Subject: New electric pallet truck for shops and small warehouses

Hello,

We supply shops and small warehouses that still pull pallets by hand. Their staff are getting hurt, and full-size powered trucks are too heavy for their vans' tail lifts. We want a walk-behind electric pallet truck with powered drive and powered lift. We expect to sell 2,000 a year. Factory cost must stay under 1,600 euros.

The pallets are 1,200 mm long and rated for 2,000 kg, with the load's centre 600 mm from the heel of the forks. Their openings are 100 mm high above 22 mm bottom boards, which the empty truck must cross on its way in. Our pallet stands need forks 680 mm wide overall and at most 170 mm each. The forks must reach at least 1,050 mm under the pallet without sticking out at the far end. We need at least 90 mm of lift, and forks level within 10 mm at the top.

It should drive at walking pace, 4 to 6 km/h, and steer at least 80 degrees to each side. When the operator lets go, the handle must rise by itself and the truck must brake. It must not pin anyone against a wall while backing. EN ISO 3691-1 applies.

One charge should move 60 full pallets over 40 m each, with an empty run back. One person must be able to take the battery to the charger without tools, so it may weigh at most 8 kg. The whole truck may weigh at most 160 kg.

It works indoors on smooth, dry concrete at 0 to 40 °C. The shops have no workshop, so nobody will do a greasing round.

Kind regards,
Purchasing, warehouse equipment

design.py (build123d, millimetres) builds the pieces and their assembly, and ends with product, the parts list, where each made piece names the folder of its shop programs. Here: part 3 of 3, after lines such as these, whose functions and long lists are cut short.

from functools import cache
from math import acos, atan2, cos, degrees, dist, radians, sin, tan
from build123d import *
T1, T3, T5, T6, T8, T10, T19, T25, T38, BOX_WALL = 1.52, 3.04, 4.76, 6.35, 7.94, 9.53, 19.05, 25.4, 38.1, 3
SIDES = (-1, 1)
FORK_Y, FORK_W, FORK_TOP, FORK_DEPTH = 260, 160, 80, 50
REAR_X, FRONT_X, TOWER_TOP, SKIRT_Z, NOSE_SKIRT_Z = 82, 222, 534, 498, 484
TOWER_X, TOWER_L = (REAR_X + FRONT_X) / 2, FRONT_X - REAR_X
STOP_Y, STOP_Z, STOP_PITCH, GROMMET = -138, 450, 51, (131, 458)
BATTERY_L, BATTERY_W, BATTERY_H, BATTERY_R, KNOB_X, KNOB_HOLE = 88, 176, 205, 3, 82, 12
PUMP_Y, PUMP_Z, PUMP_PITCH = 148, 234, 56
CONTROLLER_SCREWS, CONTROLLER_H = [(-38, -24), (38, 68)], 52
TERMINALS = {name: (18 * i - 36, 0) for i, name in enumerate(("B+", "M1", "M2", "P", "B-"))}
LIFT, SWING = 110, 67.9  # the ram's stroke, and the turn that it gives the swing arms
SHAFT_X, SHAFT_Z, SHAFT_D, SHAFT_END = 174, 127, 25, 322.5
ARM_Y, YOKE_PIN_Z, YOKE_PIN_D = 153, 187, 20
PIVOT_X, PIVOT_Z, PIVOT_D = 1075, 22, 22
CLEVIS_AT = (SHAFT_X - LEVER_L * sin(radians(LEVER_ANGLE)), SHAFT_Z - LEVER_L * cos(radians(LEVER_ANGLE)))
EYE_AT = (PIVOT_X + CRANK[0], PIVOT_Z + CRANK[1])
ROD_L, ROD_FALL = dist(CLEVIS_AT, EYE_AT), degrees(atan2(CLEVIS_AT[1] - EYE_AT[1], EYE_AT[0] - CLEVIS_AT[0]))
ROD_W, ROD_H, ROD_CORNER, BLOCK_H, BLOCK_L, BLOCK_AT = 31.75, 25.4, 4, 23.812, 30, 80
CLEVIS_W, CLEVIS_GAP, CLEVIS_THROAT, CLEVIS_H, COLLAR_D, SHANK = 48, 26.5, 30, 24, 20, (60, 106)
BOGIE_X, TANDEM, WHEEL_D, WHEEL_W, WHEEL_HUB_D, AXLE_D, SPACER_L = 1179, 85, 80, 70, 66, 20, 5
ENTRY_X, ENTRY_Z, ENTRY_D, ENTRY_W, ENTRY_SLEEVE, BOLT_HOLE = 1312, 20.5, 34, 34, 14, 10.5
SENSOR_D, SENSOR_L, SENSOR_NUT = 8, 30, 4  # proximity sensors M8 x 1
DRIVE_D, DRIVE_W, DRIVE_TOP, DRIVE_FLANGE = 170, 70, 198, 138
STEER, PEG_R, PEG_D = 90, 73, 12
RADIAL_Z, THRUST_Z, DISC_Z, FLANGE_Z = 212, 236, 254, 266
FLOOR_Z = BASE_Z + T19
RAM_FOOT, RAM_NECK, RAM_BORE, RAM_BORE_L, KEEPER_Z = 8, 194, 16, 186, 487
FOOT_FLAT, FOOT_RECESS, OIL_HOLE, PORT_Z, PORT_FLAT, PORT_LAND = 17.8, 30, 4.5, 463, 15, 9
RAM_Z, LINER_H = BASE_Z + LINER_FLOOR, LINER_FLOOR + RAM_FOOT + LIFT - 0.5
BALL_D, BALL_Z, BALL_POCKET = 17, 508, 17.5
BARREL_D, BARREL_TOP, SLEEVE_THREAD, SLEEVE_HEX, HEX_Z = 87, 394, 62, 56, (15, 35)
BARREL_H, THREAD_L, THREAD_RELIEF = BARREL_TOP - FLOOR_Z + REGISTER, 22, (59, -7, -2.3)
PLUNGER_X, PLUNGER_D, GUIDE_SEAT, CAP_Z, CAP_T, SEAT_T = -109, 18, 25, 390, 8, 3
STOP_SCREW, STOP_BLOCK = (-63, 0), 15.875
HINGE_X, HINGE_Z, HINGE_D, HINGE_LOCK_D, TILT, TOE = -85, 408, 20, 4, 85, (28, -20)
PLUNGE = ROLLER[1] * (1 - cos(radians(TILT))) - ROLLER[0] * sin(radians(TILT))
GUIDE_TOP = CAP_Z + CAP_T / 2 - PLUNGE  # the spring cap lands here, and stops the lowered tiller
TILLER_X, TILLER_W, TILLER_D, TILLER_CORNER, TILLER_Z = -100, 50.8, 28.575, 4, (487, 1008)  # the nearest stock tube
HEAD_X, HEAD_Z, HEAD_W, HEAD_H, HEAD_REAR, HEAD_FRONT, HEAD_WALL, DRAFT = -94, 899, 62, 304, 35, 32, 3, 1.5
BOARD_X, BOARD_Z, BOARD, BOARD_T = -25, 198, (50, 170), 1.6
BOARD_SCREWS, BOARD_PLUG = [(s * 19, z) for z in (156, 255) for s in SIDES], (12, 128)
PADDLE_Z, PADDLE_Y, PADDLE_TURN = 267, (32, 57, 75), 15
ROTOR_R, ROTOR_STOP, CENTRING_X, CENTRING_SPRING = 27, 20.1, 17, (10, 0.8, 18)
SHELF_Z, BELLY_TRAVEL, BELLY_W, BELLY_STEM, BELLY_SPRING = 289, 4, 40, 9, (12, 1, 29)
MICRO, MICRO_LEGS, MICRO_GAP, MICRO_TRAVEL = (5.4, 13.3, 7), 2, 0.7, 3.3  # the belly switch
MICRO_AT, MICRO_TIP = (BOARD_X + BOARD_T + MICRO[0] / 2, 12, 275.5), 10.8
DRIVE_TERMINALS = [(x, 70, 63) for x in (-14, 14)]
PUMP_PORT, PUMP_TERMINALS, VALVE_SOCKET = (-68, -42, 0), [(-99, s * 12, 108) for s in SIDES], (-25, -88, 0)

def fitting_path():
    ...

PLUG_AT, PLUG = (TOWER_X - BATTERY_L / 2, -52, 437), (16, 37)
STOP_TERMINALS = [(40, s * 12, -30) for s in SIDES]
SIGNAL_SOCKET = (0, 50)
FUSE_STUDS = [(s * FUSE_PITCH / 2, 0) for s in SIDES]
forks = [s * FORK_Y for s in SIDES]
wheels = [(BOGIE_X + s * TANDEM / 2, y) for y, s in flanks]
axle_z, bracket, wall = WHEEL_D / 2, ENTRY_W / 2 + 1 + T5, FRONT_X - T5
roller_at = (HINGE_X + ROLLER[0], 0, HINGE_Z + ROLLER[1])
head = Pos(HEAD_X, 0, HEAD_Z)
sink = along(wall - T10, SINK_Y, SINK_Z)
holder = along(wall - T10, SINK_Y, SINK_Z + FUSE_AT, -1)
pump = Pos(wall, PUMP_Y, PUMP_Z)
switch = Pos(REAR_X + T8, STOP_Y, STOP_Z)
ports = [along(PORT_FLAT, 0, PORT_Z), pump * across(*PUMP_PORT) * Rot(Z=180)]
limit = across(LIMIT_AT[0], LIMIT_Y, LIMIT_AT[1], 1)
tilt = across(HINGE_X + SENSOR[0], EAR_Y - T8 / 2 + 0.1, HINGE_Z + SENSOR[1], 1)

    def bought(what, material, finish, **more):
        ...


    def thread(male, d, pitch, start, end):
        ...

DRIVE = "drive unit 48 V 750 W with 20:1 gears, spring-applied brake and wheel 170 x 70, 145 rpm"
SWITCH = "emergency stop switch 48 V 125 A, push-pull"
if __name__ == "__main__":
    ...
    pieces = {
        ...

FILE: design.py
        "Drive wheel": bought(DRIVE, "TPU", "#e08a1e plastic", grams=2500),
        "Power unit": bought("hydraulic power unit, motor 48 V 800 W, 1.5 l/min, with tank, check valve, 260 bar relief valve and solenoid lowering valve",
                             "aluminium 6061-T6", "aluminium", grams=6000, threads=[
            thread(False, 10, 1, PUMP_PORT, (PUMP_PORT[0], -28, 0)),
            *[thread(False, 8, 1.25, (0, s * PUMP_PITCH / 2, 0), (-20, s * PUMP_PITCH / 2, 0)) for s in SIDES]]),
        "Controller": bought("motor controller 48 V 60 A with contactor, horn, and pump, valve and brake outputs", "ABS", "black plastic", grams=700),
        "Fuse holder": bought("fuse holder ANL with two M8 studs", "bakelite", "black plastic", grams=90, threads=[
            thread(True, 8, 1.25, (*spot, 22), (*spot, 36)) for spot in FUSE_STUDS]),
        "Fuse": bought("fuse ANL 40 A 80 V", "copper", "copper", grams=25),
        "Emergency switch": bought(SWITCH, "PA6-GF30", "black plastic", grams=250, threads=[
            thread(False, 5, 0.8, (0, s * STOP_PITCH / 2, 0), (8, s * STOP_PITCH / 2, 0)) for s in SIDES]),
        "Emergency button": bought(SWITCH, "PA6-GF30", "red plastic", grams=30),
        "Battery": bought("lithium battery pack 48 V 15 Ah with protection board, thermistor and handle", "ABS", "black plastic", grams=5000),
        "Battery plug": bought("two-pole battery plug 50 A with handle", "PC", "grey plastic", grams=60),
        "Star knob": bought("star knob DIN 6336 with stud M10x40", "PA6-GF30", "black plastic", grams=60, threads=[
            thread(True, 10, 1.5, (0, 0, 0), (0, 0, -40))]),
    }

    for name, planned in {
        "Clevis": thread(True, 16, 2, (SHANK[1], 0, 0), (SHANK[0] + 5, 0, 0)),
        "Rod end": thread(False, 16, 2, (-BLOCK_L / 2, 0, 0), (BLOCK_L / 2, 0, 0)),
        "Guide sleeve": thread(True, SLEEVE_THREAD, 2, (0, 0, -20), (0, 0, THREAD_RELIEF[1])),
        "Barrel": thread(False, SLEEVE_THREAD, 2, (0, 0, BARREL_H - THREAD_L), (0, 0, BARREL_H - 2.4)),
        "Stop shelf": thread(False, 12, 1.75, (*STOP_SCREW, 0), (*STOP_SCREW, T10)),
    }.items():
        pieces[name]["threads"] = [planned]

    def nth(i, *names):
        """Copy i of each piece."""
        return [f"{name}-{i}" for name in names]

    def pair(i, *names):
        """The i-th two copies of each piece."""
        return [f"{name}-{k}" for name in names for k in (2 * i - 1, 2 * i)]

    def every(count, *names):
        return [f"{name}-{k + 1}" for name in names for k in range(count)]

    def join(how, copy, others):
        return [[other, copy, how] for other in others]

    def hinge(name, on, at, axis=(0, 1, 0), moves=None, **more):
        return {"name": name, "type": "hinge", "on": on, "moves": moves or name, "at": at, "axis": axis, **more}

    def slide(*place, **more):
        return hinge(*place, type="slide", **more)

    def put(copies, way=None, travel=0):
        copies = [copies] if isinstance(copies, str) else copies
        return {"put": copies, "from": way, "travel": travel} if way else {"put": copies}

    def from_sides(name, travel, i=1):
        """The i-th two copies, each from its own side."""
        return [put(copy, (0, s, 0), travel) for copy, s in zip(pair(i, name), SIDES)]

    def group(name, *steps):
        return {"group": name, "steps": list(steps)}

    UP, DOWN, FORE, AFT, LEFT, RIGHT = (0, 0, 1), (0, 0, -1), (1, 0, 0), (-1, 0, 0), (0, 1, 0), (0, -1, 0)
    legs = list(enumerate(forks, 1))

    bodies = {
        "yoke": nth(1, "Yoke", "Steering bearing outer", "Thrust bearing lower", "Wheel cover")
        + every(2, "Cover washer", "Cover screw", "Yoke pin", "Yoke spring pin"),
        "column": nth(1, "Drive motor", "Spigot plate", "Spigot", "Steering peg", "Steering bearing inner", "Thrust bearing upper", "Connecting disc",
                      "Cylinder flange", "Cylinder base", "Liner", "Barrel", "Guide sleeve", "Liner O-ring", "Barrel O-ring", "U-cup", "Ram O-ring",
                      "Guide ring", "Ram wiper", "Plunger barrel", "Plunger wiper", "Spring seat", "Tiller spring", "Stop shelf", "Stop screw", "Stop nut",
                      "Tiller ear", "Sensor ear", "Tiller sensor", "Tiller pin") + ["Sensor nut-3"]
        + every(2, "Ear boss", "Tiller spring pin") + every(4, "Drive screw", "Flange washer", "Flange screw")
        + every(5, "Disc washer", "Disc screw"),
        "drive wheel": ["Drive wheel-1"],
        "ram": nth(1, "Ram", "Ram ball", "Hose adaptor", "Hose fitting", "Hose nut"),
        "frame": nth(1, "Right fork", "Left fork", "Cross member", "Right post", "Left post", "Front plate", "Rear plate", "Battery pocket",
                     "Head plate", "Ram socket", "Top cap", "Ball seat", "Keeper screw", "Back cover", "Rocker shaft", "Power unit", "Heat sink",
                     "Controller", "Fuse holder", "Fuse", "Emergency switch", "Grommet", "Sensor bracket", "Lift sensor")
        + every(2, "Heel plate", "Sensor nut", "Shaft boss", "Boss gusset", "Back cover screw", "Shaft circlip", "Roller sleeve", "Roller bolt", "Roller nut",
                "Power unit screw", "Heat sink screw", "Controller screw", "Holder screw", "Stud washer", "Stud nut", "Switch screw")
        + every(4, "Fork rib", "Pivot plate", "Pivot bush", "Roller bracket", "Pocket bar") + nth(2, "Hose adaptor", "Hose fitting", "Hose nut"),
        "rocker": ["Rocker tube-1"] + every(2, "Rocker arm", "Rocker lever", "Rocker bush", "Arm bush", "Lever bush"),
        **{f"rod {i}": nth(i, "Clevis", "Clevis pin", "Jam nut", "Rod end", "Rod tube", "Rod eye", "Rod bush") + pair(i, "Clevis circlip") for i, _ in legs},
        **{f"swing arm {i}": nth(i, "Swing arm", "Rod pin", "Rod spring pin", "Pivot pin", "Pivot spring pin")
           + pair(i, "Bogie stud", "Stud spring pin") for i, _ in legs},
        **{f"bogie {i}": pair(i, "Side plate", "Bogie bush", "Wheel axle")
           + [copy for k in (2 * i - 1, 2 * i) for copy in pair(k, "Axle spring pin", "Wheel spacer", "Wheel bearing inner")] for i, _ in legs},
        **{f"load wheel {k}": nth(k, "Wheel hub", "Wheel tyre") + pair(k, "Wheel bearing outer") for k in range(1, 5)},
        **{f"{name.lower()} {i}": nth(i, name) for name in ("Exit roller", "Entry roller") for i, _ in legs},
        "tiller": nth(1, "Tiller tube", "Roller shaft", "Rear shell", "Front shell", "Lens", "Keypad", "Board", "Belly spring",
                      "Stop block", "Centring spring", "Belly switch")
        + every(2, "Tiller cheek", "Head screw") + every(4, "Board screw") + every(6, "Shell screw"),
        "roller": ["Tiller roller-1"],
        "plunger": nth(1, "Plunger", "Spring cap"),
        "throttle": nth(1, "Paddle shaft", "Throttle rotor", "Right paddle", "Left paddle", "Magnet") + every(2, "Paddle screw"),
        **{name.lower(): nth(1, name)
           for name in ("Belly button", "Switch plunger", "Emergency button", "Star knob", "Retaining plate", "Battery", "Battery plug")},
    }

    joins = [  # all welds are MIG
        *[j for i, side, ear in ((1, "Right", "Tiller ear-1"), (2, "Left", "Sensor ear-1")) for j in (
            *join("weld", f"{side} fork-1", nth(i, "Heel plate", "Boss gusset") + pair(i, "Fork rib", "Pivot plate", "Roller bracket")
                  + nth(1, "Cross member", "Front plate", f"{side} post")),
            *join("weld", f"{side} post-1", nth(1, "Front plate", "Rear plate", "Top cap") + nth(i, "Shaft boss")),
            *join("weld", f"Heel plate-{i}", pair(i, "Fork rib")),
            *join("weld", f"Shaft boss-{i}", nth(i, "Boss gusset")),
            *join("weld", f"Rod tube-{i}", nth(i, "Rod end", "Rod eye")),
            *join("weld", ear, nth(i, "Ear boss") + nth(1, "Cylinder base", "Stop shelf")),
            *[[*nth(i, *fit), "press"] for fit in (("Rod bush", "Rod eye"), ("Arm bush", "Rocker arm"), ("Lever bush", "Rocker lever"))],
            *join("press", f"Swing arm-{i}", nth(i, "Rod spring pin", "Pivot spring pin") + pair(i, "Stud spring pin")),
            *[[f"Axle spring pin-{4 * i - k}", f"Side plate-{2 * i - k % 2}", "press"] for k in range(4)])],
        *join("weld", "Front plate-1", nth(1, "Cross member", "Battery pocket", "Top cap", "Sensor bracket")),
        *join("weld", "Rear plate-1", nth(1, "Battery pocket", "Top cap")),
        *join("weld", "Battery pocket-1", every(4, "Pocket bar")),
        *join("weld", "Head plate-1", nth(1, "Battery pocket", "Rear plate", "Front plate", "Ram socket", "Top cap")),
        *join("weld", "Rocker tube-1", every(2, "Rocker arm", "Rocker lever")),
        *join("weld", "Spigot plate-1", ["Spigot-1"]),
        *join("weld", "Cylinder base-1", nth(1, "Cylinder flange", "Liner", "Barrel", "Plunger barrel")),
        *join("weld", "Barrel-1", ["Stop shelf-1"]),
        *join("weld", "Tiller tube-1", every(2, "Tiller cheek")),
        *join("weld", "Stop block-1", every(2, "Tiller cheek")),
        *join("press", "Rocker tube-1", every(2, "Rocker bush")),
        *join("press", "Yoke-1", every(2, "Yoke spring pin") + ["Steering bearing outer-1"]),
        *[[*nth(k, *fit), "press"] for fit in (("Pivot bush", "Pivot plate"), ("Bogie bush", "Side plate")) for k in range(1, 5)],
        *join("press", "Spigot plate-1", ["Steering peg-1"]),
        *[["Roller shaft-1", cheek, "press"] for cheek in every(2, "Tiller cheek")],
        *[[*nth(i, "Tiller spring pin", "Ear boss"), "press"] for i in (1, 2)],
        *[j for k in range(1, 5) for j in join("press", f"Wheel hub-{k}", pair(k, "Wheel bearing outer"))],
        *[[*nth(k, "Wheel tyre", "Wheel hub"), "overmould"] for k in range(1, 5)],
        ["Lens-1", "Rear shell-1", "glue"], ["Magnet-1", "Throttle rotor-1", "glue"], ["Belly switch-1", "Board-1", "solder"],
    ]

    joints = [
        hinge("steer", "yoke", (0, 0, RADIAL_Z + 9), UP, "column", range=[-STEER, STEER]),
        hinge("drive wheel", "column", (0, 0, DRIVE_D / 2)),
        slide("lift", "yoke", (0, 0, BARREL_TOP), UP, "ram", range=[0, LIFT], holds_by="load"),
        hinge("pitch", "ram", (0, 0, BALL_Z), moves="frame"),
        hinge("rocker", "frame", (SHAFT_X, 0, SHAFT_Z)),
        *[joint for i, y in legs for joint in (
            hinge(f"rod {i}", "rocker", (CLEVIS_AT[0], y, CLEVIS_AT[1])),
            hinge(f"swing arm {i}", "frame", (PIVOT_X, y, PIVOT_Z)),
            hinge(f"bogie {i}", f"swing arm {i}", (BOGIE_X, y, axle_z), after={"lift": LIFT}),
            hinge(f"exit roller {i}", f"swing arm {i}", (PIVOT_X, y, PIVOT_Z)),
            hinge(f"entry roller {i}", "frame", (ENTRY_X, y, ENTRY_Z)))],
        *[hinge(f"load wheel {k + 1}", f"bogie {k // 2 + 1}", (x, y, axle_z)) for k, (x, y) in enumerate(wheels)],
        hinge("tiller", "column", (HINGE_X, 0, HINGE_Z), RIGHT, range=[0, TILT], holds_by="hand"),
        hinge("roller", "tiller", roller_at),
        slide("plunger", "column", (PLUNGER_X, 0, GUIDE_TOP), DOWN, range=[0, PLUNGE + 1]),
        hinge("throttle", "tiller", (HEAD_X, 0, HEAD_Z + PADDLE_Z), range=[-PADDLE_TURN, PADDLE_TURN]),
        slide("belly button", "tiller", (HEAD_X, 0, HEAD_Z + HEAD_H), DOWN, range=[0, BELLY_TRAVEL - 0.2]),
        slide("switch plunger", "tiller", tuple(head.position + MICRO_AT + (0, 0, MICRO[2])), DOWN, range=[0, MICRO_TRAVEL]),
        slide("emergency button", "frame", (REAR_X, STOP_Y, STOP_Z), FORE, range=[0, 5]),
        hinge("star knob", "frame", (KNOB_X, 0, SKIRT_Z + 10), UP, type="screw", pitch=1.5, range=[0, 15 * 360], comes_out=True),
        hinge("retaining plate", "star knob", (KNOB_X, 0, TOWER_TOP + 2), UP, after={"star knob": 180}, holds_by=nth(1, "Star knob", "Retaining plate")),
        slide("battery", "frame", (TOWER_X, 0, TOWER_TOP), UP, range=[0, BATTERY_H + 10], after={"star knob": 180, "battery plug": 20},
              comes_out=True, holds_by="hand"),
        slide("battery plug", "frame", PLUG_AT, AFT, range=[0, 20], comes_out=True),
    ]

    def leg_groups(i):
        """One push rod with its swing arm and tandem wheels."""
        both = (2 * i - 1, 2 * i)
        return [
            *[group(f"wheel {k}", put(f"Wheel hub-{k}"), {"put": [f"Wheel tyre-{k}"], "in_place": "poured"},
                    *[put(nth(n, "Wheel bearing outer", "Wheel bearing inner"), way, 20) for n, way in ((2 * k - 1, RIGHT), (2 * k, LEFT))]) for k in both],
            *[group(f"side plate {k}", put(f"Side plate-{k}"), put(f"Bogie bush-{k}", LEFT, 20)) for k in both],
            group(f"bogie {i}", put(f"@side plate {both[0]}"), put(pair(i, "Wheel axle"), LEFT, 20),
                  *[step for k in both for step in (put(f"Wheel spacer-{2 * k - 1}", LEFT, 100), put(f"@wheel {k}", LEFT, 100),
                                                    put(f"Wheel spacer-{2 * k}", LEFT, 20))],
                  put(f"@side plate {both[1]}", LEFT, 20), put([copy for k in both for copy in pair(k, "Axle spring pin")], UP, 60)),
            group(f"rod {i}", put(f"Rod tube-{i}"), put(f"Rod end-{i}", AFT, 20), put(f"Rod eye-{i}", FORE, 20), put(f"Rod bush-{i}", LEFT, 40),
                  put(f"Jam nut-{i}", rod_way, 20), put(f"Clevis-{i}", rod_way, 50)),
            group(f"leg {i}", put(f"Swing arm-{i}"), put(f"@bogie {i}", FORE, 120), *from_sides("Bogie stud", 30, i), put(pair(i, "Stud spring pin"), UP, 60),
                  put(f"@rod {i}", AFT, 40), put(f"Rod pin-{i}", LEFT, 110), put(f"Rod spring pin-{i}", UP, 40)),
            group(f"entry roller {i}", put(f"Entry roller-{i}"), put(f"Roller sleeve-{i}", LEFT, 50)),
        ]

    rod_way = (-cos(radians(ROD_FALL)), 0, sin(radians(ROD_FALL)))
    order = [
        put("Right fork-1"), put("Cross member-1", LEFT, 20), put("Left fork-1", LEFT, 20), put(every(2, "Heel plate"), AFT, 50),
        put(every(4, "Fork rib", "Pivot plate", "Roller bracket"), DOWN, 60),
        put(every(2, "Boss gusset"), UP, 20), put("Front plate-1", UP, 100), put(nth(1, "Battery pocket", "Sensor bracket"), AFT, 20),
        put(every(4, "Pocket bar"), UP, 180), put("Rear plate-1", AFT, 20), put("Head plate-1", UP, 20), put("Ram socket-1", DOWN, 60),
        *from_sides("Shaft boss", 80), put("Right post-1", RIGHT, 200), put("Left post-1", LEFT, 200), put("Top cap-1", UP, 60),

        group("rocker", put("Rocker tube-1"), *from_sides("Rocker arm", 130), *from_sides("Rocker lever", 40), *from_sides("Rocker bush", 40),
              *from_sides("Arm bush", 30), *from_sides("Lever bush", 40)),
        {"put": ["@rocker"], "path": [(0, 0, -23), (-260, 0, 0)], "turn": {"at": (SHAFT_X + 13, 0, SHAFT_Z - 2), "axis": LEFT, "angle": 57}},
        put("Rocker shaft-1", RIGHT, 680), *from_sides("Shaft circlip", 20),
        put("Sensor nut-2", AFT, 80), put("Lift sensor-1", LEFT, 20), put("Sensor nut-1", LEFT, 30),
        *[step for i, y in legs for step in (
            *leg_groups(i), *from_sides("Pivot bush", 20, i),
            put(f"@leg {i}", DOWN, 90), put(f"Exit roller-{i}", DOWN, 50), put(f"Pivot pin-{i}", (0, y / FORK_Y, 0), 170),
            put(f"Pivot spring pin-{i}", DOWN, 50), put(f"Clevis pin-{i}", (0, y / FORK_Y, 0), 120), *from_sides("Clevis circlip", 5, i),
            put(f"@entry roller {i}", DOWN, 50), put(f"Roller bolt-{i}", RIGHT, 120), put(f"Roller nut-{i}", LEFT, 20))],

        group("controller", put("Heat sink-1"), put(nth(1, "Controller", "Fuse holder"), AFT, 20), put(every(2, "Controller screw", "Holder screw"), AFT, 70),
              put("Fuse-1", AFT, 30), put(every(2, "Stud washer"), AFT, 30), put(every(2, "Stud nut"), AFT, 30)),
        group("power unit", put("Power unit-1"), put("Hose adaptor-2", RIGHT, 20)),
        {"put": ["Emergency switch-1"], "path": [(30, 0, 0), (0, 0, -120), (-130, 0, 0)]}, put(every(2, "Switch screw"), AFT, 30),
        put("Emergency button-1", AFT, 30), put("Grommet-1", AFT, 20), put("@controller", AFT, 160), put(every(2, "Heat sink screw"), FORE, 30),
        put("@power unit", AFT, 160), put(every(2, "Power unit screw"), FORE, 30),

        group("sleeve", put("Guide sleeve-1"), put("U-cup-1", DOWN, 60), put("Ram O-ring-1", UP, 30), put("Guide ring-1", UP, 30),
              put("Ram wiper-1", UP, 20), put("Barrel O-ring-1", DOWN, 30)),
        group("cylinder", put("Cylinder base-1"), put("Cylinder flange-1", DOWN, 20), put("Liner-1", UP, 20), put("Barrel-1", UP, 120),
              put("Plunger barrel-1", UP, 30), put("Stop shelf-1", UP, 70), put("Tiller ear-1", RIGHT, 30), put("Sensor ear-1", LEFT, 30),
              *from_sides("Ear boss", 20), put("Liner O-ring-1", UP, 30), put("Ram-1", UP, 130), put("@sleeve", UP, 150),
              put("Stop screw-1", UP, 110), put("Stop nut-1", DOWN, 20), put("Tiller sensor-1", LEFT, 20), put("Sensor nut-3", LEFT, 30),
              put("Plunger wiper-1", UP, 20), put("Spring seat-1", UP, 150), put("Tiller spring-1", UP, 150), put("Spring cap-1", UP, 60),
              put("Plunger-1", UP, 120)),
        group("yoke", put("Yoke-1"), put(nth(1, "Steering bearing inner", "Steering bearing outer"), DOWN, 70)),
        group("column", put("Spigot plate-1"), put("Spigot-1", UP, 20), put("Steering peg-1", UP, 20), put(nth(1, "Drive motor", "Drive wheel"), DOWN, 20),
              put(every(4, "Drive screw"), UP, 40), put("@yoke", UP, 100),
              put(nth(1, "Thrust bearing lower", "Thrust bearing upper"), UP, 30), put("Connecting disc-1", UP, 20), put(every(5, "Disc washer"), UP, 20),
              put(every(5, "Disc screw"), UP, 40), put("@cylinder", UP, 30), put(every(4, "Flange washer"), UP, 30), put(every(4, "Flange screw"), UP, 40),
              put("Hose adaptor-1", FORE, 20), put("Ram ball-1", UP, 20)),
        put("Ball seat-1", DOWN, 60), put("@column", DOWN, 120), put("Keeper screw-1", AFT, 30), *from_sides("Yoke pin", 50),
        put(every(2, "Yoke spring pin"), AFT, 60), put(nth(1, "Hose fitting", "Hose nut"), FORE, 12),
        {"put": nth(2, "Hose fitting", "Hose nut"), "path": [(0, -70, 0), (-47, 0, 0), (0, 0, 150), (47, 0, 0), (0, 0, 180)]},  # down the battery pocket

        group("throttle", put("Paddle shaft-1"), put("Throttle rotor-1", LEFT, 80), put("Magnet-1", RIGHT, 10), put("Centring spring-1", LEFT, 20)),
        group("belly", put("Belly button-1"), put("Belly spring-1", DOWN, 40)),
        group("board", put("Board-1"), put(nth(1, "Belly switch", "Switch plunger"), FORE, 10)),
        group("tiller", put("Tiller tube-1"), *from_sides("Tiller cheek", 20), put("Stop block-1", FORE, 30),
              put("Tiller roller-1", AFT, 40), put("Roller shaft-1", LEFT, 70),
              put("Rear shell-1", AFT, 40), put(every(2, "Head screw"), AFT, 50), put("Lens-1", AFT, 10), put("Keypad-1", FORE, 60), put("@board", FORE, 50),
              put(every(4, "Board screw"), FORE, 50), put("@throttle", FORE, 30), put("@belly", FORE, 50),
              put("Front shell-1", FORE, 50), put(every(6, "Shell screw"), FORE, 40),
              put("Right paddle-1", RIGHT, 40), put("Left paddle-1", LEFT, 40), *from_sides("Paddle screw", 40)),
        put("@tiller", UP, 60), put("Tiller pin-1", RIGHT, 110), put(every(2, "Tiller spring pin"), UP, 50),

        put("Battery-1", UP, 220), {"put": ["Battery plug-1"], "path": [(-100, 0, 0), (0, -200, 0)]},
        put("Retaining plate-1", UP, 20), put("Star knob-1", UP, 50),
        {"put": ["Back cover-1"], "path": [(-4, 0, 0), (0, 0, -2), (0, 560, 0)]}, put(every(2, "Back cover screw"), AFT, 20),
        put("Wheel cover-1", AFT, 220), put(every(2, "Cover washer"), UP, 20), put(every(2, "Cover screw"), UP, 40),
    ]

    def cable(d, colour, *course):
        return {"d": d, "finish": f"{colour} rubber", "through": [spot if len(spot) == 3 else ("frame", *spot) for spot in course]}

    def at(place, *spot):
        return tuple((place * Pos(*spot)).position)

    terminal = {name: (at(sink, *spot, -CONTROLLER_H - 8), FORE) for name, spot in TERMINALS.items()}
    signal = [(at(sink, x, SIGNAL_SOCKET[1], -CONTROLLER_H - 8), FORE) for x in range(-18, 19, 9)]
    switch_studs, pump_studs = [at(switch, *spot) for spot in STOP_TERMINALS], [at(pump, *spot) for spot in PUMP_TERMINALS]
    fuse_studs = [at(holder, *spot, 36) for spot in FUSE_STUDS]
    duct = REAR_X + T8 + 9
    hose_ends = [(at(port, *fitting_path() @ 1), tuple((port * fitting_path()) % 1 * way)) for port, way in zip(ports, (1, -1))]
    plug_leads = [[((x, PLUG_AT[1] - s * 4, z), DOWN) for x, z in ((PLUG_AT[0] - 3, PLUG_AT[2] - PLUG[1] / 2), (duct, 365), (duct, 322))] for s in SIDES]

    cables = [
        # hose
        cable(8, "black", ("ram", *hose_ends[0]), ((duct, 0, 380), DOWN), ((duct, 0, 330), DOWN), hose_ends[1]),
        # plus: plug, emergency switch, fuse, controller; minus: plug, controller
        cable(5, "red", *plug_leads[0], ((105, -90, 300), RIGHT), (switch_studs[1], UP)),
        cable(5, "red", (switch_studs[0], DOWN), ((duct, -150, 370), DOWN), ((duct, -130, 265), DOWN), (fuse_studs[0], FORE)),
        cable(5, "red", (fuse_studs[1], AFT), ((125, -188, 258), UP), terminal["B+"]),
        cable(5, "black", *plug_leads[1], ((115, -88, 285), RIGHT), terminal["B-"]),
        # pump motor and lowering valve
        *[cable(5, colour, (stud, AFT), ((102, stud[1], 325), DOWN), ((124, 70, z), RIGHT), ((124, -85, z), RIGHT), terminal[name])
          for stud, name, colour, z in zip(pump_studs, ("B-", "P"), ("black", "red"), (296, 303))],
        cable(4, "black", (at(pump, *VALVE_SOCKET), RIGHT), ((140, -85, 312), RIGHT), ((130, -122, 325), UP), signal[4]),
        # drive motor and brake
        *[cable(5, "black", ("column", (x, y, DRIVE_D / 2 + z), UP), ("column", (56, 40, 166 - x / 4), RIGHT), ("column", (76, 0, 166 - x / 4), FORE),
                ((112, -30, 205 - x / 2), UP), ((122, -156 + x / 2, 264), UP), terminal[name]) for (x, y, z), name in zip(DRIVE_TERMINALS, ("M1", "M2"))],
        cable(4, "black", ("column", (0, -80, DRIVE_D / 2 + 42), UP), ("column", (56, -50, 166), LEFT), ("column", (76, -8, 166), FORE),
              ((104, -40, 205), UP), ((110, -170, 305), UP), signal[0]),
        # tiller board and tiller sensor
        cable(3.5, "black", ("tiller", at(head, BOARD_X + BOARD_T + 5, -BOARD_PLUG[0], BOARD_PLUG[1]), FORE),
              *[("tiller", (TILLER_X, 0, z), DOWN) for z in reversed(TILLER_Z)], ("tiller", (-64, 14, 468), FORE), ("column", (-25, 45, 458), (1, 1, 0)),
              ((REAR_X - 8, GROMMET[0], GROMMET[1] + 1.2), FORE), ((REAR_X + 12, GROMMET[0], GROMMET[1] + 1.2), FORE),
              ((112, 108, 345), DOWN), ((118, 70, 314), RIGHT), ((118, -95, 314), RIGHT), signal[1]),
        cable(2.5, "black", ("column", at(tilt, 0, 0, SENSOR_L), LEFT), ("column", (-55, 70, 385), FORE),
              ((REAR_X - 8, GROMMET[0], GROMMET[1] - 1.7), FORE), ((REAR_X + 12, GROMMET[0], GROMMET[1] - 1.7), FORE),
              ((108, 108, 345), DOWN), ((114, 70, 314), RIGHT), ((114, -95, 314), RIGHT), signal[2]),
        # lift sensor
        cable(2.5, "black", (at(limit, 0, 0, SENSOR_L), LEFT), ((115, 205, 180), UP), ((115, 150, 205), RIGHT), ((115, -95, 308), RIGHT), signal[3]),
    ]

    def forks_at(share):
        return {"lift": LIFT * share, **{f"bogie {i}": -SWING * share for i, _ in legs}}

    product = {
        "name": "Electric pallet truck",
        "yearly": 2000,
        "pieces": pieces,
        "bodies": bodies,
        "joins": joins,
        "joints": joints,
        "loops": [{"between": ["rocker", "yoke"], "at": (0, ARM_Y, YOKE_PIN_Z), "axis": LEFT},
                  *[{"between": [f"rod {i}", f"swing arm {i}"], "at": (EYE_AT[0], y, EYE_AT[1]), "axis": LEFT} for i, y in legs]],
        "stops": [{"joint": "lift", "at": 0, "between": nth(1, "Ram", "Liner")},
                  {"joint": "lift", "at": LIFT, "between": nth(1, "Ram", "Guide sleeve")},
                  *[{"joint": "steer", "at": s * STEER, "between": nth(1, "Steering peg", "Yoke")} for s in SIDES],
                  {"joint": "tiller", "at": 0, "between": nth(1, "Stop block", "Stop screw")},
                  {"joint": "tiller", "at": TILT, "between": nth(1, "Spring cap", "Plunger barrel")},
                  *[{"joint": "throttle", "at": s * PADDLE_TURN, "between": nth(1, "Throttle rotor", "Front shell")} for s in SIDES],
                  *[{"joint": "belly button", "at": at, "between": nth(1, "Belly button", "Rear shell")} for at in (0, BELLY_TRAVEL - 0.2)]],
        "followers": [{"joint": "plunger", "between": nth(1, "Plunger", "Tiller roller"), "toward": -1},
                      {"joint": "switch plunger", "between": nth(1, "Switch plunger", "Belly button"), "toward": -1}],
        "springs": [{"copy": "Tiller spring-1", "from": ["column", (PLUNGER_X, 0, FLOOR_Z + SEAT_T)], "to": ["plunger", (PLUNGER_X, 0, CAP_Z)]},
                    {"copy": "Belly spring-1", "from": ["tiller", (HEAD_X, 0, HEAD_Z + SHELF_Z)],
                     "to": ["belly button", (HEAD_X, 0, HEAD_Z + SHELF_Z + BELLY_SPRING[2])]},
                    {"copy": "Centring spring-1", "from": ["tiller", at(head, CENTRING_X, 0, PADDLE_Z - CENTRING_SPRING[2] / 2)],
                     "to": ["throttle", at(head, CENTRING_X, 0, PADDLE_Z + CENTRING_SPRING[2] / 2)], "window": True}],
        "rolls": {"along": FORE, "driven_by": "drive wheel",
                  "wheels": [["drive wheel", "Drive wheel-1"], *[[f"load wheel {k}", f"Wheel tyre-{k}"] for k in range(1, 5)]]},
        "order": order,
        "cables": cables,
        "carries": [{"on": nth(1, "Right fork", "Left fork"), "newtons": 19620}],

        "spec": {"size": [1570, 680, 1220], "grams": 143000, "volts": 48, "watts": 1550,
                 # 2,000 kg at 600 from the heel and 95 kg of frame, as the ram feels them at the worst leverage; 260 bar on the ram
                 "work": [{"drive": "lift", "by": "fluid", "out": "lift", "travel": LIFT, "newtons": 21500, "rated": 24900}],
                 "loads": [{"in": copy, "bar": 260} for copy in nth(1, "Liner", "Ram")],
                 "flows": [{"of": "hydraulic oil", "bar": 260, "in": (RAM_BORE / 4, 0, PORT_Z), "out": (0, 0, RAM_Z + OIL_HOLE), "bore": 4}]},
        "show": [{"move": {"tiller": 45}, "seconds": 1},
                 {"move": {"throttle": PADDLE_TURN}, "light": True, "seconds": 0.3},
                 {"move": {"drive wheel": 270}, "seconds": 1.2},
                 {"move": {"throttle": 0, **forks_at(1)}, "seconds": 1.7},
                 {"move": {"throttle": -PADDLE_TURN, "drive wheel": 0}, "seconds": 1.2},
                 {"move": {"throttle": 0, "steer": 50}, "seconds": 0.9}],
    }
